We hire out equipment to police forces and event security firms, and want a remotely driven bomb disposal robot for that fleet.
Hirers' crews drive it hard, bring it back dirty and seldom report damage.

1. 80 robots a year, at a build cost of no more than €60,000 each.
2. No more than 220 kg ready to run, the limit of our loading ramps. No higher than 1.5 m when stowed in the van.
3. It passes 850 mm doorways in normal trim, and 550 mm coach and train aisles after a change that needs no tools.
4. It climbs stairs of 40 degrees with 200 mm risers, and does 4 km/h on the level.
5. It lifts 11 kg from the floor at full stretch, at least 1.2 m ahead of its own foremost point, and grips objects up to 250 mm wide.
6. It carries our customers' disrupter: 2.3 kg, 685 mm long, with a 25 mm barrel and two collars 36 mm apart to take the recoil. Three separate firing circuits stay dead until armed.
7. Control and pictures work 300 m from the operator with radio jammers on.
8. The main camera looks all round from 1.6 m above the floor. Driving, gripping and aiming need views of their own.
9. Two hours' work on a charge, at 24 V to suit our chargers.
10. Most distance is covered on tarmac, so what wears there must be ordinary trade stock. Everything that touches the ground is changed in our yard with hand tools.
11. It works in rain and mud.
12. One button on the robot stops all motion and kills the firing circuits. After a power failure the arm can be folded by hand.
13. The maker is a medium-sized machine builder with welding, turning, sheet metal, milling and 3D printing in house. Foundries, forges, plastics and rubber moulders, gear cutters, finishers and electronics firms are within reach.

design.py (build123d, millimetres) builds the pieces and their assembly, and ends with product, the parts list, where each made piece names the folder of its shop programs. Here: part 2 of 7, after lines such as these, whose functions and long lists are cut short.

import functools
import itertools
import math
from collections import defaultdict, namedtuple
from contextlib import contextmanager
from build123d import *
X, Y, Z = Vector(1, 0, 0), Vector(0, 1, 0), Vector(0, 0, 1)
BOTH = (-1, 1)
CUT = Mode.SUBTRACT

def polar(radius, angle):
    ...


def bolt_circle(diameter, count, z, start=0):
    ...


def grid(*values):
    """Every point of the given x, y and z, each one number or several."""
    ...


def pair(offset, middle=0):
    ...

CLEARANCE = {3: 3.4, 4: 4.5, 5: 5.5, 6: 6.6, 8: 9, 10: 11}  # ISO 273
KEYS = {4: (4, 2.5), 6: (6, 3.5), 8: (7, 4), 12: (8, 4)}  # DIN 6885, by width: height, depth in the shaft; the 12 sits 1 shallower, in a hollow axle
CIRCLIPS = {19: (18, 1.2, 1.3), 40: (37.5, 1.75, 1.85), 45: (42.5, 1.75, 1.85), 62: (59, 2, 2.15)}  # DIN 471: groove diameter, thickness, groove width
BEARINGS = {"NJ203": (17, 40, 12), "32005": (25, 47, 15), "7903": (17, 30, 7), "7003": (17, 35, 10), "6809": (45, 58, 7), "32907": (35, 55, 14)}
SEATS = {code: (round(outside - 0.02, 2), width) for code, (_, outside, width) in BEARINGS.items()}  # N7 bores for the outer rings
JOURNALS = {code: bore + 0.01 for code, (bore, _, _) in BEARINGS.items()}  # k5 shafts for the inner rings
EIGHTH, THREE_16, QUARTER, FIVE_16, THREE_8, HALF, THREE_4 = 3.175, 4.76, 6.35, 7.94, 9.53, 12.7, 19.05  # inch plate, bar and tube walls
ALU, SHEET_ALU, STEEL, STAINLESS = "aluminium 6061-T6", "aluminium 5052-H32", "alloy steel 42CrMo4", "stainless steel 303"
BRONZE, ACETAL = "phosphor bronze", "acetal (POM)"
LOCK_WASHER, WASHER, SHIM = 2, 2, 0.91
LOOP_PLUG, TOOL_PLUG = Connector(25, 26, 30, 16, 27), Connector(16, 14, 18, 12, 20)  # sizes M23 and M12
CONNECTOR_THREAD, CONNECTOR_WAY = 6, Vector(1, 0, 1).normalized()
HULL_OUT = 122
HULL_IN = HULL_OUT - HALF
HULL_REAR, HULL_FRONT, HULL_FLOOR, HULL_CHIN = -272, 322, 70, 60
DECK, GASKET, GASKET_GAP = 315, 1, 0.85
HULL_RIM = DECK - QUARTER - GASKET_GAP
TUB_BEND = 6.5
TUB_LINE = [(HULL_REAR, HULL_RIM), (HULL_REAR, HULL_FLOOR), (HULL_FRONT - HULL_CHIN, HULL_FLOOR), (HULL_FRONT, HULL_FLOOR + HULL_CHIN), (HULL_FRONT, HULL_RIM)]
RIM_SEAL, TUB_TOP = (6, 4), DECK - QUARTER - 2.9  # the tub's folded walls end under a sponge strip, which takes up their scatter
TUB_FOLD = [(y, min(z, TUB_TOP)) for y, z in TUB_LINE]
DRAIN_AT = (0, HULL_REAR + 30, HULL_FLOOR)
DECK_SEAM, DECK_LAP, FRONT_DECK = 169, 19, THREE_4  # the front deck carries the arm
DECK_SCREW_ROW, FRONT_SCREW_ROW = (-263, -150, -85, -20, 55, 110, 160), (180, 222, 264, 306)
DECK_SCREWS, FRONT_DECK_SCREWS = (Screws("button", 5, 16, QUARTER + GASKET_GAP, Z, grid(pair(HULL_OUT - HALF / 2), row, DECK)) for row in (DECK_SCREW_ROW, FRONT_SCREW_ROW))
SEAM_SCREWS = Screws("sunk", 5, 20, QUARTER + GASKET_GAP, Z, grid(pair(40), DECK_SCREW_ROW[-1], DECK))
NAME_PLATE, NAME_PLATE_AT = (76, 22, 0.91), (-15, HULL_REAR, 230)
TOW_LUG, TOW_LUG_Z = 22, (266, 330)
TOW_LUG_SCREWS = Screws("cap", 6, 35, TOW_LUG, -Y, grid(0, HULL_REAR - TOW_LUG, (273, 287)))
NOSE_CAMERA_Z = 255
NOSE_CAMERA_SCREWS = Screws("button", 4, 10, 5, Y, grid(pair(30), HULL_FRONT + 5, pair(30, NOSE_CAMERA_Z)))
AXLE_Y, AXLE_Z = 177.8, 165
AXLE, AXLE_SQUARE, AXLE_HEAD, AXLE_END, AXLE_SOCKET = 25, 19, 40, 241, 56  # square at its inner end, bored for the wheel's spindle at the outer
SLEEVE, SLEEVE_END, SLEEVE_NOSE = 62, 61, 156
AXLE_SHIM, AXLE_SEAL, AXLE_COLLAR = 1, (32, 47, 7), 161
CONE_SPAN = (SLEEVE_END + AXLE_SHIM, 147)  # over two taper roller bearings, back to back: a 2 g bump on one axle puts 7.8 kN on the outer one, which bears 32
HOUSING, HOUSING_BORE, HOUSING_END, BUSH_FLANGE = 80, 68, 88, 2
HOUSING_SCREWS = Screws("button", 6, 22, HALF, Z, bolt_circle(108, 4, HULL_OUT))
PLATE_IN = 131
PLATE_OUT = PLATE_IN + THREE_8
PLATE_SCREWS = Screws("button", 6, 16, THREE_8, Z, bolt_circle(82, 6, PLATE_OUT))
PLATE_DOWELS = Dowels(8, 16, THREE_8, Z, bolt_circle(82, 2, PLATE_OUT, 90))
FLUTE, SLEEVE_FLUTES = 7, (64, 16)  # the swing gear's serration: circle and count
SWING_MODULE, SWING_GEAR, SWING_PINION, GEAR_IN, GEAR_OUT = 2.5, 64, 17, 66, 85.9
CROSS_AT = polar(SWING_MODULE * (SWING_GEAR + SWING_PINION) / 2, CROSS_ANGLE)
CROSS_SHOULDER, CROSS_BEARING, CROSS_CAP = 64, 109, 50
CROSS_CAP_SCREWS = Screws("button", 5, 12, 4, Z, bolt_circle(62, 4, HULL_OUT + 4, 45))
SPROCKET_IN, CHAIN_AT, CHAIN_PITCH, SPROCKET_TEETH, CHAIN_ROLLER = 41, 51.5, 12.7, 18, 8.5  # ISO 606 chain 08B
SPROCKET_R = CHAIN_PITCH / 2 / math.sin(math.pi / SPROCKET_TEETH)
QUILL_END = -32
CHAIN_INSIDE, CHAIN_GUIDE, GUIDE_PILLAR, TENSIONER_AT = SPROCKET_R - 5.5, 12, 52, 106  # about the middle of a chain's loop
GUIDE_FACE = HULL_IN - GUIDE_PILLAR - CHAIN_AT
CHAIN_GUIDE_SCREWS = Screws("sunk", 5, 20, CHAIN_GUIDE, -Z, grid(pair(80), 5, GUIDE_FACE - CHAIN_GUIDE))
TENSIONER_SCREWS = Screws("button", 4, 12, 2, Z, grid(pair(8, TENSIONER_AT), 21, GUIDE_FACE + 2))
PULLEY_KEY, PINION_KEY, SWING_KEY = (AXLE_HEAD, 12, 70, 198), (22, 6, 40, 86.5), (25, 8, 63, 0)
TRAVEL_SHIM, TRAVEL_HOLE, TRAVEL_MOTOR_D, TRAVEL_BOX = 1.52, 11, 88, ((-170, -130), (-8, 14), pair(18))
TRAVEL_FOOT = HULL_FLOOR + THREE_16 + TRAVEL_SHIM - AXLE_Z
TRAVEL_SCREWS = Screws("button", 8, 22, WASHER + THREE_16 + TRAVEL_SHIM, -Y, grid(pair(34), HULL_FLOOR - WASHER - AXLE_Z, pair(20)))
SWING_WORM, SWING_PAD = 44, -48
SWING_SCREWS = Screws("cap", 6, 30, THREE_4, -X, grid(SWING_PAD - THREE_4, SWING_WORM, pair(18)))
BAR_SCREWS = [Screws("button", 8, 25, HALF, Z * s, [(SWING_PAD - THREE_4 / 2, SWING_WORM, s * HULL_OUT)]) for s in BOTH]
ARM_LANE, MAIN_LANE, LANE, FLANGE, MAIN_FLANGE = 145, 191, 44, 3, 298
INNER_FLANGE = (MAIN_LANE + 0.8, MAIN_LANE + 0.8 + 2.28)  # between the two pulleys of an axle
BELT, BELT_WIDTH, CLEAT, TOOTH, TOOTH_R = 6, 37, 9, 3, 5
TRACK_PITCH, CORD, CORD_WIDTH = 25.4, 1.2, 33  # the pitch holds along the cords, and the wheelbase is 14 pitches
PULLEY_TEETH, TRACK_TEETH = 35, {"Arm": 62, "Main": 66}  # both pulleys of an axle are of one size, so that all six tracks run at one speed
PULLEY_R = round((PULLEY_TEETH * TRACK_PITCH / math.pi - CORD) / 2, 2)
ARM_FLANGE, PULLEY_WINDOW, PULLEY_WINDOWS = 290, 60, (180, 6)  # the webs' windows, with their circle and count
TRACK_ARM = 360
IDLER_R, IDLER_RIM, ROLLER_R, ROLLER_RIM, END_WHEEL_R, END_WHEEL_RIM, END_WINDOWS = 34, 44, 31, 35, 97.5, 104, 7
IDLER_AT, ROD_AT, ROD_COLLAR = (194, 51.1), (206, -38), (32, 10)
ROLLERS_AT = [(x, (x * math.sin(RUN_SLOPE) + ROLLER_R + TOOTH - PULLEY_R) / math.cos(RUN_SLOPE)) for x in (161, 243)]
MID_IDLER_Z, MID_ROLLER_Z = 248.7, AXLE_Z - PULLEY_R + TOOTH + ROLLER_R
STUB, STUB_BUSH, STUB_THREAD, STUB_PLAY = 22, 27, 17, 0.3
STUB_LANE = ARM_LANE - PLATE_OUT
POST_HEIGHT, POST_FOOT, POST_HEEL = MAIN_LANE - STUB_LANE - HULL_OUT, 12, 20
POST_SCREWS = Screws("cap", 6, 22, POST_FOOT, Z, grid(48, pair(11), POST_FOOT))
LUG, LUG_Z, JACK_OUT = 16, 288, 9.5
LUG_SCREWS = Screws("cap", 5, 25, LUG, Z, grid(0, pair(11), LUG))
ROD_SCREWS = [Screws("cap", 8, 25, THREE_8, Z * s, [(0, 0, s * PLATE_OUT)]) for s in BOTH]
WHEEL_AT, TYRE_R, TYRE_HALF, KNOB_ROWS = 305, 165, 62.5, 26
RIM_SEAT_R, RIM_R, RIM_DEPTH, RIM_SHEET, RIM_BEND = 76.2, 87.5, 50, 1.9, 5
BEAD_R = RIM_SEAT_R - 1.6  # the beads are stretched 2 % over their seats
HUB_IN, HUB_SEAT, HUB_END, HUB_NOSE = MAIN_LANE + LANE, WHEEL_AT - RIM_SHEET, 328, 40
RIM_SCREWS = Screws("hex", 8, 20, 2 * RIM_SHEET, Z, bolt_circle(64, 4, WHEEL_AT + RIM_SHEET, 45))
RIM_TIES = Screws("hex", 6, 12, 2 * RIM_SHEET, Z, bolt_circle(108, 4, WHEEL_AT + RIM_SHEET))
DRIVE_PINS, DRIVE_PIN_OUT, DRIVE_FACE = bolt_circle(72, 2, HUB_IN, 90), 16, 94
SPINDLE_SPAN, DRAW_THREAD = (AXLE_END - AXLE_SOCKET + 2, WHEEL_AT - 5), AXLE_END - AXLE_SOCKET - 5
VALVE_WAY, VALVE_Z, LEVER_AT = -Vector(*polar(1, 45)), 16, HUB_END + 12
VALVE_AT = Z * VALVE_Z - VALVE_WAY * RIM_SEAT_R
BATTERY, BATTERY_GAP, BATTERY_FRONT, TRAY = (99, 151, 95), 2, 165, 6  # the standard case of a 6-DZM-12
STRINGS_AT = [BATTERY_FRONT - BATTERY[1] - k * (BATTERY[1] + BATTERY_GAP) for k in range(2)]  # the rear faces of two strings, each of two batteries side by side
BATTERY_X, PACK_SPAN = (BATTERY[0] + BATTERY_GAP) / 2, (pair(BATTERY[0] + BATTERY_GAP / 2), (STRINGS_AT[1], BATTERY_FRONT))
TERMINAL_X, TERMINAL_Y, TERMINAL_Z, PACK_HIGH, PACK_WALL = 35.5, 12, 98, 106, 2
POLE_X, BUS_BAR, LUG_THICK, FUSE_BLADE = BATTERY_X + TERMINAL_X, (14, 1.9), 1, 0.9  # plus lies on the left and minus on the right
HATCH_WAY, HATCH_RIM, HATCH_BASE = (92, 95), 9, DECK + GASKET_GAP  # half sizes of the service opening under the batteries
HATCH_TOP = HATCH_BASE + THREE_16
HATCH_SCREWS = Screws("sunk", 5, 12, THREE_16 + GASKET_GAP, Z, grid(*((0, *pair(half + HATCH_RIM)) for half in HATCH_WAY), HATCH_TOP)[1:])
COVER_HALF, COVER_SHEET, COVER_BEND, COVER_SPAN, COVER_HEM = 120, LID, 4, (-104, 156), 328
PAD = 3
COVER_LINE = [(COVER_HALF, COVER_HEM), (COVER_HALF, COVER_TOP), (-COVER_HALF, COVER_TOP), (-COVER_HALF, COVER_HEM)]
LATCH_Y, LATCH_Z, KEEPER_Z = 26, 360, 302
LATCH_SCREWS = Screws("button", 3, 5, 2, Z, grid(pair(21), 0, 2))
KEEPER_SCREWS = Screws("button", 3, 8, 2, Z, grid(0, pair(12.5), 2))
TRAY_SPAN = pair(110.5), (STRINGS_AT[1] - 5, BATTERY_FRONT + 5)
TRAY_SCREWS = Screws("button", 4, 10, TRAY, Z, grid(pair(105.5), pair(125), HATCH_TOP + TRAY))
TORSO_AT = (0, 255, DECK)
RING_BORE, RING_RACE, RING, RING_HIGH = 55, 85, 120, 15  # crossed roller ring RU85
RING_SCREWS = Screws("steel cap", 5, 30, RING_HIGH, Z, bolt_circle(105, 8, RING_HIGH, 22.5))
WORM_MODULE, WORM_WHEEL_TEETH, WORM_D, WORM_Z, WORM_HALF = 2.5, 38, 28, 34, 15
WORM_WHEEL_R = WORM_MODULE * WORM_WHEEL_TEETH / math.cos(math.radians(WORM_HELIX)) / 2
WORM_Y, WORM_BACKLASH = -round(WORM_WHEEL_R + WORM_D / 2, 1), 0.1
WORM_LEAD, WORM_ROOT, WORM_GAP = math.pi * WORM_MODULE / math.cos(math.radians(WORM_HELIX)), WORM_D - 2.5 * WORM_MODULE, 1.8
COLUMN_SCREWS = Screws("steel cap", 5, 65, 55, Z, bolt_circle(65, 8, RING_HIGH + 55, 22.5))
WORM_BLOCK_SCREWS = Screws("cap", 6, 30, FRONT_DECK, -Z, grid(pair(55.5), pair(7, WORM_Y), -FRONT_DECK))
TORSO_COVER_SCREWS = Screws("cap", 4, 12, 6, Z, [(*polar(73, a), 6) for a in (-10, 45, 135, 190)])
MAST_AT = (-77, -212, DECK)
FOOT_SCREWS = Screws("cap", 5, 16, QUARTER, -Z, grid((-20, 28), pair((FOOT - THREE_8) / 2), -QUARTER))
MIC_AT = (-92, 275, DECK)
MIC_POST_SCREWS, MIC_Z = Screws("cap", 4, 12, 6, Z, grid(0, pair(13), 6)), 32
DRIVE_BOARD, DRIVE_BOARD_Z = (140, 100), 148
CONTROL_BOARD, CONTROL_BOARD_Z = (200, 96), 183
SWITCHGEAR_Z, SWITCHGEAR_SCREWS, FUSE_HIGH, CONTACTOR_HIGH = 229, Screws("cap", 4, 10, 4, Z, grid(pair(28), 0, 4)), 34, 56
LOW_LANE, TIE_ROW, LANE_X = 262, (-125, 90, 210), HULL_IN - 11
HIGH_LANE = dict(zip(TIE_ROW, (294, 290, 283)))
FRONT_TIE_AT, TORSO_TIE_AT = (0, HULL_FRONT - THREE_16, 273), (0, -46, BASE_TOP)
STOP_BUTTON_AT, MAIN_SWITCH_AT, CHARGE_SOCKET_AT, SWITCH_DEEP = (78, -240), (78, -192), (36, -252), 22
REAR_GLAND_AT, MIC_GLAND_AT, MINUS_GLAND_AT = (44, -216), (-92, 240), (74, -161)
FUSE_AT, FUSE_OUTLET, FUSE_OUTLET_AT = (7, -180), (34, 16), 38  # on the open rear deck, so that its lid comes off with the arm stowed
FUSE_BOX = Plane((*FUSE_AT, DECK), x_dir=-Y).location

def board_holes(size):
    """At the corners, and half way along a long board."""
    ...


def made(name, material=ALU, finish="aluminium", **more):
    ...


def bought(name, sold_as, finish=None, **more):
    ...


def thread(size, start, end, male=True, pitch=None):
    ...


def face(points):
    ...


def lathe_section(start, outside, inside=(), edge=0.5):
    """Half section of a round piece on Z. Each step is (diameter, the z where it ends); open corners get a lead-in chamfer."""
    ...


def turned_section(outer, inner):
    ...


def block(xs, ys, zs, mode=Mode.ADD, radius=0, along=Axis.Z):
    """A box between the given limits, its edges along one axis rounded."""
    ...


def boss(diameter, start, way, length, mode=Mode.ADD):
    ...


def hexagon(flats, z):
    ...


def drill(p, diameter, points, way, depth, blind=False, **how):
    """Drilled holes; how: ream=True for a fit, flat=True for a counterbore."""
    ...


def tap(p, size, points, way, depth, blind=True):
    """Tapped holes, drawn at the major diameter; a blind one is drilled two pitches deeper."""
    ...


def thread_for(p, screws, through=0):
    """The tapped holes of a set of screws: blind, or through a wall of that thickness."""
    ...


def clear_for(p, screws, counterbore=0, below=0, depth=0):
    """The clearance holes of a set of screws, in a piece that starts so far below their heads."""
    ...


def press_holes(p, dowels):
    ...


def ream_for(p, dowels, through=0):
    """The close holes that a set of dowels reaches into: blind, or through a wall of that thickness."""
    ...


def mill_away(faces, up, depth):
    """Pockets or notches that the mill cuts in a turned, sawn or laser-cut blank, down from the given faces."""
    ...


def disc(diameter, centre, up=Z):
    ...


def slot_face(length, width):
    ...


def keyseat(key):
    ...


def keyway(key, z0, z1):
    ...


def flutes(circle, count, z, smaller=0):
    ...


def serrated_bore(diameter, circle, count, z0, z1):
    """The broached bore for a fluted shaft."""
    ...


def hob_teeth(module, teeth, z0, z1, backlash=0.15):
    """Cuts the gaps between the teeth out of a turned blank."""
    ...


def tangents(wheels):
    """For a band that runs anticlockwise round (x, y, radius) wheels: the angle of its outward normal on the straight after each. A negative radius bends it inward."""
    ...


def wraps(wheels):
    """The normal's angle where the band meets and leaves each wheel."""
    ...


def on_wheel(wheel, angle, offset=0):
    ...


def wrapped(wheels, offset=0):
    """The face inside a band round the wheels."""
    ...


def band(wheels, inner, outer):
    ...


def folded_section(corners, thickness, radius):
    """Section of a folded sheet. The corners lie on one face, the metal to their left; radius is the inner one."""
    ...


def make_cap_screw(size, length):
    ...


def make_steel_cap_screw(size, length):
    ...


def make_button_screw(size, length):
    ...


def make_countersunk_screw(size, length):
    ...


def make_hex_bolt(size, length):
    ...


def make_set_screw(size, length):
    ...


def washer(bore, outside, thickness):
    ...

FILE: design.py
@bought("Axle shim", "DIN 988 shim ring 25 x 35 x 1", "steel", material="steel C45")
def make_axle_shim():  # picked to leave the axle's taper roller bearings 0.05 of end play
    return washer(AXLE + 0.1, 35, AXLE_SHIM)


@bought("Rivet {0}x{1}", "RIVET {0}x{1}", "aluminium")
def make_rivet(diameter, grip):
    rim, head = 0.875 * diameter, 0.6 * diameter
    with BuildPart() as p:
        with BuildSketch(Plane.XZ):
            with BuildLine():
                Polyline((rim, -grip), (diameter / 2, -grip), (diameter / 2, 0), (rim, 0))
                TangentArc((0, head), (rim, 0), tangent=(1, 0))
                TangentArc((0, -grip - head), (rim, -grip), tangent=(1, 0))
                Line((0, head), (0, -grip - head))
            make_face()
        revolve(axis=Axis.Z)
    return p.part


@bought("Dowel {0}x{1}", "ISO2338 {0}x{1}")
def make_dowel(diameter, length):
    with BuildPart() as p:
        revolve(lathe_section(0, [(diameter, length)], edge=diameter / 10), Axis.Z)
    return p.part


@bought("Key {0}x{1}", "DIN 6885 A parallel key {0} x {1}", "steel", material="steel C45")
def make_key(width, length):
    with BuildPart() as p:
        extrude(slot_face(length, width), KEYS[width][0], dir=Z)
    return p.part


@bought("Circlip {0}", "DIN 471 circlip {0}", "blackened steel", material="spring steel", flexible=True)
def make_circlip(shaft):
    groove, thickness, _ = CIRCLIPS[shaft]
    back = 0.08 * shaft + 1
    with BuildPart() as p:
        with BuildSketch():
            with Locations((0.2 * back, 0)):
                Circle(groove / 2 + 0.8 * back)
            with Locations(*grid(-groove / 2 - 0.6 * back, pair(back + 0.7))):
                Circle(0.85 * back)
                Circle(1, mode=CUT)
            Circle(groove / 2, mode=CUT)
            Rectangle(shaft, 3, align=(Align.MAX, Align.CENTER), mode=CUT)
        extrude(amount=thickness)
    return p.part


def bearing_name(code):
    return {"6809": "sealed ball bearing 6809-2RS 45 x 58 x 7", "32907": "taper roller bearing 32907 35 x 55 x 14", "32005": "taper roller bearing 32005 X 25 x 47 x 15",
            "7903": "angular contact ball bearing 7903A5 17 x 30 x 7", "7003": "angular contact ball bearing 7003A5 17 x 35 x 10",
            "NJ203": "cylindrical roller bearing NJ203 17 x 40 x 12"}[code]


def bearing_ring(code, outer):
    bore, outside, width = BEARINGS[code]
    race = bore + (0.5 if code in ("NJ203", "32005") else 0.32) * (outside - bore)
    with BuildPart() as p:
        revolve(lathe_section(0, [(outside if outer else race, width)], [(race + 0.1 if outer else bore, width)], 0.3), Axis.Z)
    return p.part


@bought("Bearing {0} inner", bearing_name, "steel", material="bearing steel 100Cr6")
def make_bearing_inner(code):
    return bearing_ring(code, False)


@bought("Bearing {0} outer", bearing_name, "steel", material="bearing steel 100Cr6")
def make_bearing_outer(code):
    return bearing_ring(code, True)


@bought("Bush {0}x{1}x{2}", "oil-filled bronze plain bush {0} x {1} x {2}", "bronze", material="sintered bronze")
def make_bush(bore, outside, length):
    with BuildPart() as p:
        revolve(lathe_section(0, [(outside + 0.03, length)], [(bore, length)], 0.3), Axis.Z)
    return p.part


@bought("Lip seal {0}x{1}x{2}", "rotary shaft lip seal {0} x {1} x {2}", "black rubber", material="rubber NBR")
def make_lip_seal(bore, outside, width):
    with BuildPart() as p:
        revolve(lathe_section(0, [(outside, width)], [(outside - 4, width - 1.5), (bore, width)], 0), Axis.Z)
    return p.part


@bought("Pivot seal", "X-ring 61 x 3.53", "black rubber", material="rubber NBR")
def make_pivot_seal():  # free size; squeezed 14 % between the two bushes of a pivot
    with BuildPart() as p:
        revolve(lathe_section(0, [(HOUSING_BORE + 0.1, 3.6)], [(SLEEVE - 1, 3.6)], 0.6), Axis.Z)
    return p.part


@bought("Pillar M{0}x{1}", "male-female hexagon spacer M{0} x {1}", "stainless steel", material="stainless steel 303")
def make_pillar(size, length):
    with BuildPart() as p:
        extrude(hexagon({3: 5.5, 5: 8}[size], 0), length)
        boss(size, (0, 0, 0), -Z, size + 1.5)
        thread(size, (0, 0, 0), (0, 0, -size - 1.5))
        tap(p, size, [(0, 0, length)], -Z, min(2 * size, length - 1), False)
    return p.part


def angled_connector(plug):
    knee = Z * plug.knee
    with BuildPart() as p:
        boss(plug.thread, (0, 0, 0), -Z, CONNECTOR_THREAD)
        thread(plug.thread, (0, 0, 0), (0, 0, -CONNECTOR_THREAD))
        extrude(hexagon(plug.flats, 0), 5)
        boss(plug.body, (0, 0, 5), Z, plug.knee - 5)
        with Locations(knee):
            Sphere(plug.body / 2 + 1)
        boss(plug.body, knee, CONNECTOR_WAY, plug.nose)
        extrude(Plane(knee, z_dir=CONNECTOR_WAY).location * hexagon(plug.flats, plug.nose / 2), plug.nose / 2 - 2)
    return p.part


@bought("Elbow connector", "sealed M23 circular connector, 19 contacts of 8 A, with 45 degree backshell, M25 x 1.5 panel thread", "zinc steel", material=ALU, grams=95)
def make_elbow_connector():
    return angled_connector(LOOP_PLUG)


@bought("Shoulder connector", "sealed M23 hybrid circular connector, 4 contacts of 20 A and 8 of 8 A, with 45 degree backshell, M25 x 1.5 panel thread", "zinc steel", material=ALU, grams=95)
def make_shoulder_connector():
    return angled_connector(LOOP_PLUG)


@bought("Tool connector", "sealed and screened M12 circular connector, 8 contacts of 2 A, with 45 degree backshell, M16 x 1.5 panel thread", "zinc steel", material=ALU, grams=25)
def make_tool_connector():  # the tool circuits share no connector with a supply or a motor
    return angled_connector(TOOL_PLUG)


# Each connector's shell, and its contacts as seen from behind.
INSERTS = {"Elbow connector": (LOOP_PLUG, bolt_circle(14, 12, -CONNECTOR_THREAD, 15) + bolt_circle(7, 6, -CONNECTOR_THREAD) + [(0, 0, -CONNECTOR_THREAD)]),
           "Shoulder connector": (LOOP_PLUG, bolt_circle(7, 4, -CONNECTOR_THREAD, 45) + bolt_circle(15, 8, -CONNECTOR_THREAD, 22.5)),
           "Tool connector": (TOOL_PLUG, bolt_circle(5.5, 7, -CONNECTOR_THREAD) + [(0, 0, -CONNECTOR_THREAD)])}
SCREW_MAKERS = {"cap": make_cap_screw, "steel cap": make_steel_cap_screw, "button": make_button_screw, "sunk": make_countersunk_screw, "hex": make_hex_bolt, "set": make_set_screw}


# ======== Hull
def corner_holes(points):
    """Where points of the front and the rear corner's frame lie on a hull side."""
    return [(end * (AXLE_Y + q[0]), AXLE_Z + q[1], HALF) for end in BOTH for q in points]


def about_cross_shaft(points):
    return [(CROSS_AT[0] + q[0], CROSS_AT[1] + q[1]) for q in points]


@made("Hull side")
def make_hull_side():  # the seats are bored in line through both sides, and the holes drilled, once the hull is welded
    with BuildPart() as p:
        with BuildSketch() as outline:
            Polygon(*TUB_LINE, align=None)
            fillet(outline.vertices().filter_by(lambda v: v.Y < AXLE_Z), TUB_BEND + THREE_16)
        extrude(amount=HALF)
        for seat, centre in ((HOUSING, (0, 0)), (CROSS_CAP, CROSS_AT)):
            mill_away([disc(seat, q) for q in corner_holes([centre])], Z, HALF)
        drill(p, CLEARANCE[6], corner_holes(HOUSING_SCREWS.points), -Z, HALF)
        drill(p, CLEARANCE[8], corner_holes(about_cross_shaft(BAR_SCREWS[0].points)), -Z, HALF)
        tap(p, 5, corner_holes(about_cross_shaft(CROSS_CAP_SCREWS.points)) + [(q[1], LUG_Z, HALF) for q in LUG_SCREWS.points], -Z, HALF, False)
        tap(p, 6, [(y, z, HALF) for x, y, _ in POST_SCREWS.points for z in (MID_IDLER_Z - x, MID_ROLLER_Z + x)], -Z, HALF, False)
        tap(p, 4, grid(TIE_ROW[1:], LOW_LANE, HALF), -Z, HALF, False)
        tap(p, 5, [(x, AXLE_Z + y, HALF) for x, y, _ in CHAIN_GUIDE_SCREWS.points], -Z, HALF, False)
        tap(p, 4, [(y, z, 0) for y, z in HIGH_LANE.items()], Z, 6)  # blind, as only the right side uses them
        tap(p, 4, [(q[0], SWITCHGEAR_Z, 0) for q in SWITCHGEAR_SCREWS.points], Z, 7.5)
        tap(p, 3, [(x, DRIVE_BOARD_Z + y, HALF) for x, y, _ in board_holes(DRIVE_BOARD)] + [(LATCH_Y + q[1], KEEPER_Z, HALF) for q in KEEPER_SCREWS.points], -Z, HALF, False)
        tap(p, 5, grid(DECK_SCREW_ROW + FRONT_SCREW_ROW, HULL_RIM, HALF / 2), -Y, 10)
        tap(p, 6, [(HULL_REAR, q[2], HALF / 2) for q in TOW_LUG_SCREWS.points], X, 15)
    return p.part


@made("Hull tub", SHEET_ALU)
def make_hull_tub():
    with BuildPart() as p:
        extrude(Plane.YZ * folded_section(TUB_FOLD, THREE_16, TUB_BEND), HULL_IN, both=True)
        drill(p, TRAVEL_HOLE, [(z, end * (AXLE_Y + x), HULL_FLOOR) for end in BOTH for x, _, z in TRAVEL_SCREWS.points], Z, THREE_16)
        drill(p, 24, [(0, HULL_FRONT, NOSE_CAMERA_Z)], -Y, THREE_16)
        thread_for(p, NOSE_CAMERA_SCREWS, THREE_16)
        tap(p, 16, [DRAIN_AT], Z, THREE_16, False)
        tap(p, 4, [Vector(FRONT_TIE_AT) + Y * THREE_16], -Y, THREE_16, False)
        tap(p, 3, [(x, HULL_FRONT, CONTROL_BOARD_Z + y) for x, y, _ in board_holes(CONTROL_BOARD)], -Y, THREE_16, False)
    return p.part


@made("Rim seal", "foam", "black foam")
def make_rim_seal():  # closed-cell EPDM, squeezed by 1.1 where the fold scatters by 0.3
    with BuildPart() as p:
        block(pair(HULL_IN), pair(RIM_SEAL[0] / 2), (0, RIM_SEAL[1]))
    return p.part


@bought("Drain plug", "drain and breather plug M16 x 1.5, IP66", "zinc steel", material="brass C360")
def make_drain_plug():
    with BuildPart() as p:
        extrude(hexagon(19, 0), 5)
        boss(16, (0, 0, 0), -Z, THREE_16)
        boss(8, (0, 0, 3), -Z, THREE_16 + 3, CUT)
        boss(2, (0, -10, 2), Y, 20, CUT)
        thread(16, (0, 0, 0), (0, 0, -THREE_16))
    return p.part


@made("Deck gasket", "rubber EPDM", "black rubber")
def make_deck_gasket():  # the seam above its cross bar and its butts with the rim seals are filled with sealant
    with BuildPart() as p:
        block(pair(HULL_OUT), (HULL_REAR, HULL_FRONT), (0, GASKET))
        for window in ((HULL_REAR, DECK_SEAM - DECK_LAP), (DECK_SEAM, HULL_FRONT)):
            block(pair(HULL_IN), window, (0, GASKET), CUT)
        with Locations(*[q[:2] for screws in (DECK_SCREWS, FRONT_DECK_SCREWS, SEAM_SCREWS) for q in screws.points]):
            Hole(CLEARANCE[5] / 2)
    return p.part


def moved(screws, offset):
    return screws._replace(points=[Vector(q) + Vector(offset) for q in screws.points])


@made("Deck")
def make_deck():
    with BuildPart() as p:
        with BuildSketch(Plane.XY.offset(DECK)):
            with Locations((0, HULL_REAR)):
                RectangleRounded(2 * HULL_OUT, DECK_SEAM - 0.5 - HULL_REAR, 2, align=(Align.CENTER, Align.MIN))
            RectangleRounded(2 * HATCH_WAY[0], 2 * HATCH_WAY[1], 12, mode=CUT)
            with Locations((FUSE_AT[0] + FUSE_OUTLET_AT, FUSE_AT[1])):
                RectangleRounded(FUSE_OUTLET[1] + 1, FUSE_OUTLET[0] + 1, 4, mode=CUT)
        extrude(amount=-QUARTER)
        for screws in (DECK_SCREWS, SEAM_SCREWS):
            clear_for(p, screws, depth=QUARTER)
        clear_for(p, moved(FOOT_SCREWS, MAST_AT))
        for screws in (HATCH_SCREWS, placed(SWITCHGEAR_SCREWS, FUSE_BOX)):
            thread_for(p, screws, QUARTER)
        tap(p, 16, [(*q, DECK) for q in (REAR_GLAND_AT, MINUS_GLAND_AT)], -Z, QUARTER, False)
        tap(p, 20, [(*q, DECK) for q in (STOP_BUTTON_AT, MAIN_SWITCH_AT, CHARGE_SOCKET_AT)], -Z, QUARTER, False)
    return p.part


@made("Front deck")
def make_front_deck():
    under, inside, ledge = DECK - FRONT_DECK, pair(HULL_IN - 1), DECK_SEAM - DECK_LAP
    with BuildPart() as p:
        block(pair(HULL_OUT), (DECK_SEAM, HULL_FRONT), (DECK - QUARTER, DECK), radius=2)
        block(inside, (DECK_SEAM, HULL_FRONT - 7), (under, DECK))
        block(inside, (ledge, DECK_SEAM), (under, HULL_RIM))
        boss(RING_RACE + 3, TORSO_AT, -Z, FRONT_DECK, CUT)
        block(pair(24), (ledge, TORSO_AT[1]), (under, under + 9), CUT)  # clears the swing gearmotor
        block(pair(12), (TORSO_AT[1], HULL_FRONT), (under, DECK - QUARTER), CUT)  # the arm trunk's way
        clear_for(p, FRONT_DECK_SCREWS, depth=QUARTER)
        clear_for(p, moved(WORM_BLOCK_SCREWS, TORSO_AT))
        thread_for(p, SEAM_SCREWS, HULL_RIM - under)
        thread_for(p, moved(RING_SCREWS, TORSO_AT), FRONT_DECK)
        for screws in (moved(MIC_POST_SCREWS, MIC_AT), moved(TORSO_COVER_SCREWS, TORSO_AT)):
            thread_for(p, screws)
        tap(p, 16, [(*MIC_GLAND_AT, DECK)], -Z, FRONT_DECK, False)
    return p.part


@made("Name plate", "brass C260", "brass")
def make_name_plate():
    width, height, thickness = NAME_PLATE
    with BuildPart() as p:
        block(pair(width / 2), pair(height / 2), (0, thickness), radius=2)
    return p.part


@made("Tow lug")
def make_tow_lug():
    with BuildPart() as p:
        block(pair(HALF / 2), (HULL_REAR - TOW_LUG, HULL_REAR), TOW_LUG_Z)
        clear_for(p, TOW_LUG_SCREWS)
        drill(p, 10, [(-HALF / 2, HULL_REAR - TOW_LUG / 2, TOW_LUG_Z[1] - 12)], X, HALF)
    return p.part


@bought("Drive camera", "sealed wide-angle colour camera 12 V 2 W, square flange", "dark grey paint", grams=140)
def make_drive_camera():
    with BuildPart() as p:
        block(pair(38), pair(38), (0, 5), radius=6)
        block(pair(23), pair(23), (5, 10), radius=8)
        boss(22, (0, 0, 0), -Z, 22)
        boss(26, (0, 0, 10), -Z, 4, CUT)
        drill(p, CLEARANCE[4], [(x, z - NOSE_CAMERA_Z, 5) for x, _, z in NOSE_CAMERA_SCREWS.points], -Z, 5)
    return p.part


# ======== Track arm pivots and their drives
@made("Pivot housing")
def make_pivot_housing():
    with BuildPart() as p:
        revolve(lathe_section(HOUSING_END, [(HOUSING, HULL_IN - 10), (124, HULL_IN), (HOUSING - 0.08, HULL_OUT)], [(HOUSING_BORE, HULL_OUT)]), Axis.Z)
        thread_for(p, HOUSING_SCREWS, 10)
    return p.part


@made("Pivot bush", BRONZE, "bronze")
def make_pivot_bush():
    with BuildPart() as p:
        revolve(lathe_section(-15, [(HOUSING_BORE + 0.06, 0), (78, BUSH_FLANGE)], [(SLEEVE, BUSH_FLANGE)]), Axis.Z)
    return p.part


@made("Pivot sleeve", STEEL, "zinc steel")
def make_pivot_sleeve():
    seat, width = SEATS["32005"]
    shoulder = HULL_OUT + BUSH_FLANGE + 0.1
    groove, _, gap = CIRCLIPS[SLEEVE]
    journal = SLEEVE - 0.15
    with BuildPart() as p:
        revolve(lathe_section(SLEEVE_END, [(journal, GEAR_IN - gap), (groove, GEAR_IN), (journal, shoulder), (98, PLATE_IN), (journal, SLEEVE_NOSE)],
                              [(seat, CONE_SPAN[0] + width), (42, CONE_SPAN[1] - width), (seat, SLEEVE_NOSE)]), Axis.Z)
        mill_away(flutes(*SLEEVE_FLUTES, SLEEVE_END), -Z, GEAR_OUT + 0.1 - SLEEVE_END)
        thread_for(p, PLATE_SCREWS, PLATE_IN - shoulder)
        ream_for(p, PLATE_DOWELS, PLATE_IN - shoulder)
    return p.part


@made("Swing gear", STEEL, "blackened steel")
def make_swing_gear():
    with BuildPart() as p:
        revolve(lathe_section(GEAR_IN, [(SWING_MODULE * (SWING_GEAR + 2), GEAR_OUT)], [(SLEEVE_FLUTES[0] - FLUTE - 0.4, GEAR_OUT)]), Axis.Z)
        hob_teeth(SWING_MODULE, SWING_GEAR, GEAR_IN, GEAR_OUT)
        serrated_bore(SLEEVE - 0.1, *SLEEVE_FLUTES, GEAR_IN, GEAR_OUT)
        drill(p, 25, bolt_circle(114, 8, GEAR_OUT, 22.5), -Z, GEAR_OUT - GEAR_IN)
    return p.part


@made("Swing pinion", STEEL, "blackened steel")
def make_swing_pinion():
    with BuildPart() as p:
        revolve(lathe_section(CROSS_SHOULDER, [(SWING_MODULE * (SWING_PINION + 2), GEAR_OUT + 1), (35, CROSS_BEARING - 1), (28.4, CROSS_BEARING)], [(PINION_KEY[0] + 0.1, CROSS_BEARING)]), Axis.Z)
        hob_teeth(SWING_MODULE, SWING_PINION, CROSS_SHOULDER, GEAR_OUT + 1)
        keyway(PINION_KEY, CROSS_SHOULDER, CROSS_BEARING)
    return p.part


@made("Cross shaft", STEEL, "blackened steel")
def make_cross_shaft():
    journal, end = JOURNALS["NJ203"], CROSS_BEARING + BEARINGS["NJ203"][2]
    with BuildPart() as p:
        revolve(lathe_section(-end, [(journal, -CROSS_BEARING), (PINION_KEY[0], -CROSS_SHOULDER), (SWING_KEY[0] - 0.03, CROSS_SHOULDER), (PINION_KEY[0], CROSS_BEARING), (journal, end)]), Axis.Z)
        for key in (SWING_KEY, PINION_KEY, (*PINION_KEY[:3], -PINION_KEY[3])):
            keyseat(key)
    return p.part


@made("Cross shaft cap")
def make_cross_shaft_cap():
    seat, width = SEATS["NJ203"]
    top = HULL_OUT + CROSS_CAP_SCREWS.grip
    with BuildPart() as p:
        revolve(lathe_section(CROSS_BEARING, [(CROSS_CAP - 0.08, HULL_OUT), (74, top)]), Axis.Z)
        mill_away([disc(seat, (0, 0, CROSS_BEARING))], -Z, width)
        mill_away([disc(33, (0, 0, CROSS_BEARING + width))], -Z, 2)
        clear_for(p, CROSS_CAP_SCREWS)
    return p.part


SWING_MOTOR = "planetary and worm gear motor 24 V 200 W 600:1, self-locking, hollow shaft 25, with multi-turn position sensor"


@bought("Swing gearmotor", SWING_MOTOR, "dark grey paint", grams=4300)
def make_swing_gearmotor():
    with BuildPart() as p:
        Cylinder(44, 68)
        block(pair(-SWING_PAD), pair(26, SWING_WORM), pair(30), radius=8, along=Axis.X)
        boss(68, (-SWING_PAD, SWING_WORM, 0), X, 114)
        Hole(19.05)
        thread_for(p, SWING_SCREWS)
    return p.part


@bought("Swing gearmotor output", SWING_MOTOR, "steel", material="steel C45")
def make_swing_gearmotor_output():
    with BuildPart() as p:
        revolve(lathe_section(-37, [(44, -34.1), (38, 34.1), (44, 37)], [(SWING_KEY[0], 37)]), Axis.Z)
        keyway(SWING_KEY, -37, 37)
    return p.part


@made("Torque bar")
def make_torque_bar():
    with BuildPart() as p:
        block((SWING_PAD - THREE_4, SWING_PAD), pair(THREE_4 / 2, SWING_WORM), pair(HULL_IN))
        clear_for(p, SWING_SCREWS)
        for screws in BAR_SCREWS:
            thread_for(p, screws)
    return p.part


# ======== Travel drive
TRAVEL_MOTOR = "right-angle hypoid gear motor 24 V 950 W 32:1, four-pole, hollow shaft 19 square, with 24 V spring brake and encoder"


@bought("Travel gearmotor", TRAVEL_MOTOR, "black paint", grams=5600)
def make_travel_gearmotor():
    with BuildPart() as p:
        Cylinder(48, 62)
        block(pair(48), (TRAVEL_FOOT, 0), pair(31))
        boss(TRAVEL_MOTOR_D, (-48, 1 - TRAVEL_MOTOR_D / 2, 0), -X, 126)
        block(*TRAVEL_BOX, radius=4, along=Axis.Y)
        Hole(17.55)
        thread_for(p, TRAVEL_SCREWS)
    return p.part


def square_bore(z0, z1):
    block(pair(AXLE_SQUARE / 2), pair(AXLE_SQUARE / 2), (z0, z1), CUT)


@bought("Travel gearmotor output", TRAVEL_MOTOR, "steel", material="steel C45")
def make_travel_gearmotor_output():
    with BuildPart() as p:
        revolve(lathe_section(QUILL_END, [(40, -31.1), (35, 31.1), (40, SPROCKET_IN)]), Axis.Z)
        square_bore(QUILL_END, SPROCKET_IN)
    return p.part


@made("Travel shim", "stainless steel 304", "stainless steel")
def make_travel_shim():  # picked to fill the gap under the gearmotor once that hangs on its axle; the floor's wide holes take up the rest
    with BuildPart() as p:
        block(pair(46), pair(31), (0, TRAVEL_SHIM), radius=3)
        with Locations(*[(x, z) for x, _, z in TRAVEL_SCREWS.points]):
            Hole(TRAVEL_HOLE / 2)
    return p.part


def half_axle(clip_at):
    (tip_groove, _, tip_gap), (groove, _, gap) = CIRCLIPS[AXLE_SQUARE], CIRCLIPS[AXLE_HEAD]
    tip, flat, seat = AXLE_SQUARE - 0.1, AXLE_SQUARE / 2 - 0.025, AXLE_HEAD - 0.04
    with BuildPart() as p:
        revolve(lathe_section(clip_at - 3.5, [(tip, clip_at - tip_gap), (tip_groove, clip_at), (AXLE - 1, SLEEVE_END), (JOURNALS["32005"], CONE_SPAN[1]), (AXLE_SEAL[0], SLEEVE_NOSE + 2),
                                              (46, AXLE_COLLAR), (seat, HUB_IN), (groove, HUB_IN + gap), (seat, AXLE_END)]), Axis.Z)
        for up in (X, Y, -X, -Y):
            corners = ((-AXLE, clip_at - 12), (AXLE, clip_at - 12), (AXLE, SLEEVE_END), (-AXLE, SLEEVE_END))
            mill_away([face([up * AXLE / 2 + Z.cross(up) * across + Z * z for across, z in corners])], up, AXLE / 2 - flat)
        keyseat(PULLEY_KEY)
        drill(p, AXLE, [(0, 0, AXLE_END)], -Z, AXLE_SOCKET, True, ream=True)
        tap(p, 12, [(0, 0, DRAW_THREAD)], -Z, 20)
    return p.part


@made("Driven axle", STEEL, "zinc steel")
def make_driven_axle():
    return half_axle(QUILL_END)


@made("Chained axle", STEEL, "zinc steel")
def make_chained_axle():
    return half_axle(SPROCKET_IN)

@bought("Sprocket", "chain sprocket 08B-1, 18 teeth, bore 19 square", "blackened steel", material="steel C45")
def make_sprocket():
    with BuildPart() as p:
        revolve(lathe_section(SPROCKET_IN, [(44, CHAIN_AT - 3.6), (2 * SPROCKET_R + 4, CHAIN_AT + 3.6), (40, SLEEVE_END - 1), (31, SLEEVE_END)], edge=0), Axis.Z)
        with PolarLocations(SPROCKET_R + 0.6, SPROCKET_TEETH, 90):
            Hole(CHAIN_ROLLER / 2 + 0.65)
        square_bore(SPROCKET_IN, SLEEVE_END)
    return p.part


@bought("Chain", "roller chain 08B-1, 74 links", "blackened steel", material="steel C45", grams=650)
def make_chain():
    wheels = [(end * AXLE_Y, 0, SPROCKET_R) for end in BOTH]
    straight = grid([k * CHAIN_PITCH - AXLE_Y for k in range(2, round(2 * AXLE_Y / CHAIN_PITCH) - 1)], pair(SPROCKET_R))
    seated = [on_wheel(wheel, 90 - end * 360 * k / SPROCKET_TEETH) for wheel, end in zip(wheels, BOTH) for k in range(SPROCKET_TEETH // 2 + 1)]
    with BuildPart() as p:
        for z in (-5.9, 3.9):
            extrude(Pos(0, 0, z) * band(wheels, -5.5, 5.5), 2, dir=Z)
        with Locations(*straight, *seated):
            Cylinder(CHAIN_ROLLER / 2, 7.8)
    return p.part


@made("Chain guide", ACETAL, "white plastic")
def make_chain_guide():  # carries the upper run; the drive board's leads cross the chain's loop in its window
    span = (GUIDE_FACE - CHAIN_GUIDE, GUIDE_FACE)
    with BuildPart() as p:
        block(pair(125), (-23, CHAIN_INSIDE - 0.2), span, radius=8)
        block(pair(68), (-13, 21), span, CUT, 10)
        block((TENSIONER_AT - 16, 140), (-40, 12), span, CUT, 2)
        clear_for(p, CHAIN_GUIDE_SCREWS)
        thread_for(p, TENSIONER_SCREWS, CHAIN_GUIDE)
    return p.part


@bought("Chain tensioner", "sprung chain tensioner for 08B-1 with arched slide shoe, stroke 25", "black plastic", material="PA6", grams=60)
def make_chain_tensioner():
    span = (GUIDE_FACE - CHAIN_GUIDE, GUIDE_FACE)
    with BuildPart() as p:
        block(pair(14, TENSIONER_AT), (-CHAIN_INSIDE, 10), span)
        fillet(p.edges().filter_by(Axis.Z).group_by(Axis.Y)[0], 12)
        block(pair(14, TENSIONER_AT), (-5, 27), (GUIDE_FACE, GUIDE_FACE + TENSIONER_SCREWS.grip), radius=2)
        clear_for(p, TENSIONER_SCREWS)
    return p.part


# ======== Tracks
def pulley_grooves(z):
    return [disc(2 * TOOTH_R + 0.6, q) for q in bolt_circle(2 * (PULLEY_R + TOOTH_R - TOOTH), PULLEY_TEETH, z, -90)]


def pulley_windows(z):
    return [disc(PULLEY_WINDOW, q) for q in bolt_circle(*PULLEY_WINDOWS, z)]


def annulus(outer, inner, z):
    return Face(disc(outer, (0, 0, z)).outer_wire(), [disc(inner, (0, 0, z)).outer_wire()])


@made("Arm pulley")
def make_arm_pulley():  # its hub reaches over the pivot sleeve's nose, and keeps thrown grit from the axle's seal
    end, web = INNER_FLANGE[0], 6
    with BuildPart() as p:
        revolve(lathe_section(ARM_LANE, [(ARM_FLANGE, ARM_LANE + FLANGE), (2 * PULLEY_R, end)], [(SLEEVE + 2, AXLE_COLLAR), (AXLE_HEAD, end)]), Axis.Z)
        mill_away([annulus(2 * PULLEY_R - 18, SLEEVE + 18, end)], Z, end - ARM_LANE - web)
        mill_away(pulley_windows(ARM_LANE + web), Z, web)
        mill_away(pulley_grooves(end), Z, end - ARM_LANE - FLANGE)
        keyway(PULLEY_KEY, AXLE_COLLAR, end)
    return p.part


@made("Inner flange")
def make_inner_flange():  # keeps the main track from running off inboard, and the arm track outboard
    with BuildPart() as p:
        extrude(annulus(MAIN_FLANGE, AXLE_HEAD + 0.2, INNER_FLANGE[0]), INNER_FLANGE[1] - INNER_FLANGE[0], dir=Z)
        block((0, AXLE_HEAD / 2 + 5), pair(PULLEY_KEY[1] / 2 + 0.1), INNER_FLANGE, CUT)
    return p.part


@made("Main pulley")
def make_main_pulley():
    start, web = INNER_FLANGE[1], 7
    with BuildPart() as p:
        revolve(lathe_section(start, [(2 * PULLEY_R, HUB_IN - FLANGE), (MAIN_FLANGE, HUB_IN)], [(AXLE_HEAD, HUB_IN)]), Axis.Z)
        mill_away([annulus(2 * PULLEY_R - 18, DRIVE_FACE, start)], -Z, HUB_IN - start - web)
        mill_away(pulley_windows(HUB_IN - web), -Z, web)
        mill_away(pulley_grooves(start), -Z, HUB_IN - start - FLANGE)
        keyway(PULLEY_KEY, start, HUB_IN)
        drill(p, 10.2, DRIVE_PINS, -Z, DRIVE_PIN_OUT + 2, True)
    return p.part


# What each track runs round, a toothed pulley last. The idlers stand where the cord line is a whole number of pitches.
TRACK_WHEELS = {"Main": [(AXLE_Y, 0, PULLEY_R), (0, MID_IDLER_Z - AXLE_Z, -IDLER_R - CLEAT - BELT), (-AXLE_Y, 0, PULLEY_R)],
                "Arm": [(TRACK_ARM, 0, END_WHEEL_R + TOOTH), (*IDLER_AT, -IDLER_R - CLEAT - BELT), (0, 0, PULLEY_R)]}


def tooth_places(wheels, count):
    """One pitch apart along the cords, from the lowest groove of the last wheel onward."""
    places, start = [], math.radians(tangents(wheels)[-1] + 90) * (PULLEY_R + CORD / 2)
    first = math.ceil(start / TRACK_PITCH)
    for before, wheel, (a, b) in zip(wheels[-1:] + wheels, wheels, wraps(wheels)):
        leaves, meets, radius = on_wheel(before, a), on_wheel(wheel, a), wheel[2] + CORD / 2
        straight, arc = (meets - leaves).length, math.radians(b - a) * radius
        for run in (k * TRACK_PITCH - start for k in range(first, first + count)):
            if 0 <= run < straight:
                places.append(Pos(leaves + (meets - leaves) * (run / straight)) * Rot(0, 0, a))
            elif straight <= run < straight + arc:
                angle = a + math.degrees((run - straight) / radius)
                places.append(Pos(on_wheel(wheel, angle)) * Rot(0, 0, angle))
        start += straight + arc
    return places


@bought("{0} track cords", lambda name: f"endless sleeve of dipped aramid belt cord 1.2, {CORD_WIDTH} wide, {TRACK_TEETH[name] * TRACK_PITCH:.0f} long", "#5f6059 rubber", grams=lambda name: TRACK_TEETH[name])
def make_track_cords(name):
    with BuildPart() as p:
        extrude(band(TRACK_WHEELS[name], 0, CORD), CORD_WIDTH / 2, both=True)
    return p.part


def track(name):
    """A belt moulded on its cords, with teeth inside and a cleat over every second one."""
    wheels = TRACK_WHEELS[name]
    places = tooth_places(wheels, TRACK_TEETH[name])
    tooth = face([(2, 4.2), (-1, 3.9), (-TOOTH, 1.2), (-TOOTH, -1.2), (-1, -3.9), (2, -4.2)])
    cleat = face([(BELT - 2.5, -13), (BELT + CLEAT, -9), (BELT + CLEAT, 9), (BELT - 2.5, 13)])
    with BuildPart() as p:
        with BuildSketch():
            add(band(wheels, 0, BELT))
            add([spot * tooth for spot in places] + [spot * cleat for spot in places[::2]])
        extrude(amount=BELT_WIDTH / 2, both=True)
        extrude(band(wheels, 0, CORD), CORD_WIDTH / 2, both=True, mode=CUT)
    return p.part


@made("Main track", "rubber NR", "#5f6059 rubber")
def make_main_track():
    return track("Main")


@made("Arm track", "rubber NR", "#5f6059 rubber")
def make_arm_track():
    return track("Arm")


@made("Track arm plate")
def make_track_arm_plate():
    top = THREE_8 / 2
    with BuildPart() as p:
        with BuildSketch():
            add(wrapped([(0, 0, 92), *[(*q, 18) for q in ROLLERS_AT], (TRACK_ARM, 0, 42), (*IDLER_AT, 26)]))
            with Locations(IDLER_AT):
                SlotOverall(26, 12.3, rotation=90, mode=CUT)  # sets the track's tension
        extrude(amount=top, both=True)
        mill_away([disc(SLEEVE, (0, 0, top))], Z, THREE_8)
        drill(p, CLEARANCE[6], [(x, y, top) for x, y, _ in PLATE_SCREWS.points], -Z, THREE_8)
        press_holes(p, moved(PLATE_DOWELS, Z * (top - PLATE_OUT)))
        drill(p, 12.2, [(*q, top) for q in (*ROLLERS_AT, (TRACK_ARM, 0))], -Z, THREE_8)
        drill(p, CLEARANCE[8], [(*ROD_AT, top)], -Z, THREE_8)
    return p.part


@made("Cross rod", STAINLESS, "stainless steel")
def make_cross_rod():
    with BuildPart() as p:
        Cylinder(THREE_4 / 2, 2 * PLATE_IN)
        for screws in ROD_SCREWS:
            thread_for(p, screws)
    return p.part


@made("Rod collar", STAINLESS, "stainless steel")
def make_rod_collar():
    with BuildPart() as p:
        revolve(lathe_section(0, [ROD_COLLAR], [(THREE_4 + 0.15, ROD_COLLAR[1])]), Axis.Z)
    return p.part


def flanged_wheel_section(tread_r, rim_r):
    near, far = STUB_LANE, STUB_LANE + LANE
    return lathe_section(STUB_PLAY, [(34, near), (2 * rim_r, near + FLANGE), (2 * tread_r, far - FLANGE), (2 * rim_r, far)], [(STUB_BUSH, far)])


@made("End wheel")
def make_end_wheel():
    with BuildSketch(Plane.XY.offset(STUB_LANE + LANE)) as windows:
        with PolarLocations(76, END_WINDOWS, 20):
            Polygon((-11, -10), (11, -14), (11, 14), (-11, 10), align=None)
        fillet(windows.vertices(), 5.2)
    with BuildPart() as p:
        revolve(flanged_wheel_section(END_WHEEL_R, END_WHEEL_RIM), Axis.Z)
        mill_away(windows.sketch.faces(), Z, LANE)
        for z, up in ((STUB_LANE + LANE, Z), (STUB_LANE, -Z)):
            mill_away([annulus(2 * END_WHEEL_RIM - 22, 56, z)], up, 2)
    return p.part


@made("Idler")
def make_idler():
    with BuildPart() as p:
        revolve(flanged_wheel_section(IDLER_R, IDLER_RIM), Axis.Z)
    return p.part


@made("Roller")
def make_roller():
    with BuildPart() as p:
        revolve(flanged_wheel_section(ROLLER_R, ROLLER_RIM), Axis.Z)
    return p.part


def stub_axle(head):
    neck = STUB_LANE + LANE + STUB_PLAY
    with BuildPart() as p:
        revolve(lathe_section(-STUB_THREAD, [(12, -3), (9.5, 0), (STUB - 0.1, neck), (head, neck + 3)]), Axis.Z)
        thread(12, (0, 0, -3), (0, 0, -STUB_THREAD))
        drill(p, 3, bolt_circle(14, 2, neck + 3), -Z, 4, True)  # for a pin spanner
    return p.part


@made("Wheel stub", STEEL, "#b5ad8e zinc steel")
def make_wheel_stub():
    return stub_axle(40)


@made("Roller stub", STEEL, "#b5ad8e zinc steel")
def make_roller_stub():
    return stub_axle(32)


@made("Idler post")
def make_idler_post():
    with BuildPart() as p:
        with BuildSketch():
            with Locations((45 - POST_HEEL, 0)):
                RectangleRounded(90, 42, 5)
            with Locations(*[q[:2] for q in POST_SCREWS.points]):
                SlotOverall(20, CLEARANCE[6], mode=CUT)
        extrude(amount=POST_FOOT)
        boss(36, (0, 0, 0), Z, POST_HEIGHT)
        tap(p, 12, [(0, 0, POST_HEIGHT)], -Z, STUB_THREAD + 3)
    return p.part


@made("Jack lug")
def make_jack_lug():
    with BuildPart() as p:
        block(pair(LUG / 2), pair(17), (0, LUG))
        clear_for(p, LUG_SCREWS)
        tap(p, 6, [(-LUG / 2, 0, JACK_OUT)], X, LUG, False)
    return p.part


# ======== Wheels
@bought("Tyre", "knobbly pneumatic tyre 13 x 5.00-6 with tube", "#262422 rubber", material="rubber NR", grams=2300)
def make_tyre():
    bead = RIM_DEPTH - RIM_SHEET
    half = [(RIM_SEAT_R + 1, bead - 20), (BEAD_R, bead - 18), (BEAD_R, bead - 6), (RIM_SEAT_R + 4, bead), (RIM_R + 1, bead)]
    half += [(99, 57), (112, TYRE_HALF - 0.7), (126, TYRE_HALF - 0.7), (139, 57.5), (149, 50), (154.5, 28), (TYRE_R - 8, 10.5)]  # side wall and crown in bands
    knobs = [([(152, -9), (TYRE_R, -8), (TYRE_R, 8), (152, 9)], 0)]
    for s in BOTH:
        knobs += [([(150, 12 * s), (TYRE_R - 0.5, 13 * s), (TYRE_R - 3, 33 * s), (148, 34 * s)], 0.5),
                  ([(148, 33 * s), (TYRE_R - 3.5, 35 * s), (TYRE_R - 8, 54 * s), (143, TYRE_HALF * s), (132, (TYRE_HALF - 1) * s), (132, 55 * s)], 0)]
    span = 200 / KNOB_ROWS
    with BuildPart() as p:
        with BuildSketch(Plane.XZ):
            Polygon(*[(r, -z) for r, z in half], *half[::-1], align=None)
        revolve(axis=Axis.Z)
        lugs = [(Solid.revolve(face([(r, 0, z) for r, z in outline]), span, Axis.Z), shift) for outline, shift in knobs]
        add([lug.rotate(Axis.Z, 90 - span / 2 + 360 * (k + shift) / KNOB_ROWS) for lug, shift in lugs for k in range(KNOB_ROWS)])
    return p.part


@made("Rim half", "steel DC01", "#f1efe8 paint")
def make_rim_half():
    with BuildPart() as p:
        revolve(Plane.XZ * folded_section([(HUB_NOSE / 2, 0), (RIM_SEAT_R, 0), (RIM_SEAT_R, RIM_DEPTH - RIM_SHEET), (RIM_R, RIM_DEPTH - RIM_SHEET)], RIM_SHEET, RIM_BEND), Axis.Z)
        for screws in (RIM_SCREWS, RIM_TIES):
            drill(p, CLEARANCE[screws.size], [(x, y, 0) for x, y, _ in screws.points], Z, RIM_SHEET)
        drill(p, 8, [VALVE_AT], VALVE_WAY, RIM_SHEET + 1)
    return p.part


@bought("Valve", "rubber valve stem of the inner tube, with cap", "black rubber", material="rubber EPDM")
def make_valve():
    with BuildPart() as p:
        revolve(lathe_section(0.1, [(8.1, RIM_SHEET + 0.3), (11, 6), (7, 16), (9, 25)]), Axis.Z)
    return p.part


@made("Wheel hub")
def make_wheel_hub():
    with BuildPart() as p:
        revolve(lathe_section(HUB_IN, [(DRIVE_FACE, HUB_IN + 22), (52, HUB_SEAT - 26), (80, HUB_SEAT), (HUB_NOSE - 0.4, HUB_END)],
                              [(54, AXLE_END + 2), (13, HUB_END)]), Axis.Z)
        drill(p, AXLE, [(0, 0, AXLE_END + 2)], Z, SPINDLE_SPAN[1] - AXLE_END - 2, True, ream=True)
        thread_for(p, RIM_SCREWS)
        drill(p, 9.98, DRIVE_PINS, Z, 14, True, ream=True)
    return p.part


@made("Wheel spindle", STEEL, "zinc steel")
def make_wheel_spindle():  # comes off with the wheel, so that the robot is no wider than its tracks without it
    (start, end), sliding, pressed, bore = SPINDLE_SPAN, AXLE / 2 - 0.025, AXLE / 2 + 0.02, 6.5
    outside = [(sliding - 1, start), (sliding, start + 1), (sliding, AXLE_END), (pressed, AXLE_END + 2), (pressed, end - 1), (pressed - 1, end)]
    with BuildPart() as p:
        revolve(turned_section(outside, [(bore + 1, start), (bore, start + 1), (bore, end - 1), (bore + 1, end)]), Axis.Z)
    return p.part


@made("Draw bolt", STAINLESS, "stainless steel")
def make_draw_bolt():
    tip = DRAW_THREAD - DRIVE_PIN_OUT + 1  # it finds its thread only once the drive pins are in their holes
    with BuildPart() as p:
        revolve(lathe_section(tip, [(12, HUB_END + LOCK_WASHER), (24, LEVER_AT + 9)]), Axis.Z)
        thread(12, (0, 0, DRAW_THREAD + 6), (0, 0, tip))
        drill(p, 7.98, [(12, 0, LEVER_AT)], -X, 24, ream=True)
    return p.part


@bought("Lever grip", "push-on vinyl lever grip for 8 mm rod", "#c4202a plastic", material="TPE")
def make_lever_grip():
    with BuildPart() as p:
        revolve(lathe_section(0, [(19, 38)], [(7.9, 26), (0, 38)], 2), Axis.Z)
    return p.part


# ======== Batteries
@made("Hatch", SHEET_ALU)
def make_hatch():  # over the contactor and the drive boards; no cable passes it
    with BuildPart() as p:
        block(*TRAY_SPAN, (HATCH_BASE, HATCH_TOP), radius=6)
        clear_for(p, HATCH_SCREWS, depth=THREE_16)
        thread_for(p, TRAY_SCREWS, THREE_16)
    return p.part


@made("Hatch gasket", "rubber EPDM", "black rubber")
def make_hatch_gasket():
    with BuildPart() as p:
        block(*(pair(half + 2 * HATCH_RIM - 2) for half in HATCH_WAY), (0, GASKET), radius=7)
        block(*(pair(half + 2) for half in HATCH_WAY), (0, GASKET), CUT, 12)
        with Locations(*[q[:2] for q in HATCH_SCREWS.points]):
            Hole(CLEARANCE[5] / 2)
    return p.part


@bought("Battery", "sealed lead-acid traction battery 6-DZM-12, 12 V 14 Ah, 151 x 99 x 98, M5 top terminals", "black plastic", grams=4200)
def make_battery():
    width, length, height = BATTERY
    posts = grid(pair(TERMINAL_X), TERMINAL_Y, TERMINAL_Z)
    with BuildPart() as p:
        block(pair(width / 2), (0, length), (0, height), radius=3)
        for q in posts:
            boss(12, q, -Z, TERMINAL_Z - height)
        tap(p, 5, posts, -Z, 10)
    return p.part


def round_pack(offset):
    return [(a - offset, b + offset) for a, b in PACK_SPAN]


@made("Battery tray", ACETAL, "black plastic")
def make_battery_tray():
    span = (HATCH_TOP, HATCH_TOP + TRAY)
    with BuildPart() as p:
        block(*TRAY_SPAN, span, radius=6)
        block(*round_pack(0.3), span, CUT, 3)
        clear_for(p, TRAY_SCREWS)
    return p.part


@made("Bus bar", "copper", "tin")
def make_bus_bar():  # joins the like poles of the two strings
    (width, thickness), reach = BUS_BAR, STRINGS_AT[0] - STRINGS_AT[1]
    with BuildPart() as p:
        with BuildSketch():
            SlotCenterToCenter(reach, width, rotation=90)
        extrude(amount=thickness)
        drill(p, 6, grid(0, pair(reach / 2), thickness), -Z, thickness)
    return p.part


@bought("Link fuse", "MIDI bolt-down fuse 32 V 100 A, M5 at 30 centres", "#2a56a8 plastic", grams=5)
def make_link_fuse():  # ISO 8820-5 SF30. It is the series link of a string, so that any short across the pack's poles blows it
    with BuildPart() as p:
        block(pair(20.5), pair(6), (0, FUSE_BLADE), radius=3)
        block(pair(8), pair(6), (-2.8, 4.2))
        drill(p, CLEARANCE[5], grid(pair(BATTERY_X - TERMINAL_X), 0, FUSE_BLADE), -Z, FUSE_BLADE)
    return p.part


@made("Pack lid", "ASA", "black plastic")
def make_pack_lid():  # covers terminals, bars and fuses; its ribs part the poles and hold the batteries down
    under = PACK_HIGH - PACK_WALL
    with BuildPart() as p:  # X forward
        block(*round_pack(PACK_WALL + 0.3)[::-1], (BATTERY[2] - 8, PACK_HIGH), radius=5)
        block(*round_pack(0.3)[::-1], (0, under), CUT, 3)
        for y in (*pair(BATTERY_X - 18), *pair(BATTERY_X + 18)):
            block(round_pack(PACK_WALL)[1], pair(PACK_WALL, y), (BATTERY[2], under))
        for y in pair(POLE_X):  # the sleeved barrels of the two lugs leave here
            block((STRINGS_AT[1] - 5, STRINGS_AT[1] + 6), pair(8, y), (0, PACK_HIGH), CUT)
    return p.part


@made("Battery pad", "foam", "black foam")
def make_battery_pad():
    with BuildPart() as p:
        block(pair(95), (COVER_SPAN[0] + 8, COVER_SPAN[1] - 8), (-PAD - 1, 0), radius=8)
    return p.part


@made("Battery cover", SHEET_ALU)
def make_battery_cover():
    with BuildPart() as p:
        extrude(Plane.XZ.offset(-COVER_SPAN[0]) * folded_section(COVER_LINE, COVER_SHEET, COVER_BEND), COVER_SPAN[1] - COVER_SPAN[0], dir=Y)
        for s in BOTH:
            tap(p, 3, [(s * COVER_HALF, LATCH_Y, LATCH_Z + q[0]) for q in LATCH_SCREWS.points], -X * s, COVER_SHEET, False)
    return p.part


@bought("Latch", "over-centre toggle latch (draw clip) with wire loop", "brass", material="steel DC01", grams=45)
def make_latch():
    reach = LATCH_Z - KEEPER_Z
    with BuildPart() as p:
        block(pair(26), pair(9), (0, 2), radius=3)
        block(pair(16), pair(11), (2, 12), radius=4, along=Axis.Y)
        block((8, reach + 5), pair(8), (5, 8), radius=3)
        block((16, reach + 2), pair(5), (5, 8), CUT)
        clear_for(p, LATCH_SCREWS)
    return p.part


@bought("Latch keeper", "keeper for toggle latch", "brass", material="steel DC01")
def make_latch_keeper():
    with BuildPart() as p:
        block(pair(4), pair(17), (0, 2), radius=2)
        block(pair(2), pair(4), (2, 6.1))
        block((-2, 3), pair(4), (6.1, 7.5))
        clear_for(p, KEEPER_SCREWS)
    return p.part


# ======== Torso
RING_BEARING = "sealed crossed roller ring bearing RU85 55 x 120 x 15"


@bought("Torso bearing outer", RING_BEARING, "steel", material="bearing steel 100Cr6")
def make_torso_bearing_outer():
    with BuildPart() as p:
        revolve(lathe_section(0, [(RING, RING_HIGH)], [(RING_RACE + 0.1, RING_HIGH)]), Axis.Z)
        clear_for(p, RING_SCREWS)
    return p.part


@bought("Torso bearing inner", RING_BEARING, "steel", material="bearing steel 100Cr6")
def make_torso_bearing_inner():
    with BuildPart() as p:
        revolve(lathe_section(0, [(RING_RACE, RING_HIGH)], [(RING_BORE, RING_HIGH)]), Axis.Z)
        thread_for(p, COLUMN_SCREWS, RING_HIGH)
    return p.part


def worm_wheel_gap(z):
    """The section at z of the gap that faces the worm: all that the worm's thread passes through as the two turn."""
    high, slope = z - WORM_Z, math.tan(math.radians(20))
    cutter = WORM_D / 2 + 1.25 * WORM_MODULE
    root, rim = -WORM_Y - math.sqrt(cutter ** 2 - high ** 2), WORM_WHEEL_R + 2 * WORM_MODULE

    def flank(r, way):
        turns = []
        for turn in (math.radians(k / 2) for k in range(-60, 61)):
            across = -WORM_Y - r * math.cos(turn)
            radius = math.hypot(across, high)
            along = WORM_LEAD * math.atan2(high, across) / math.tau + way * ((WORM_LEAD - WORM_GAP + WORM_BACKLASH) / 2 - (radius - WORM_ROOT / 2) * slope)
            turns += [way * (turn - (r * math.sin(turn) - along) / WORM_WHEEL_R)] * (radius < cutter + 0.01)
        return Vector(*polar(r, way * math.degrees(max(turns)) - 90), z)

    left, right = ([flank(r, way) for r in (root, (root + rim) / 2, rim)] for way in BOTH)
    return Wire([Edge.make_three_point_arc(*left), Edge.make_line(left[2], right[2]), Edge.make_three_point_arc(*right[::-1]), Edge.make_line(right[0], left[0])])
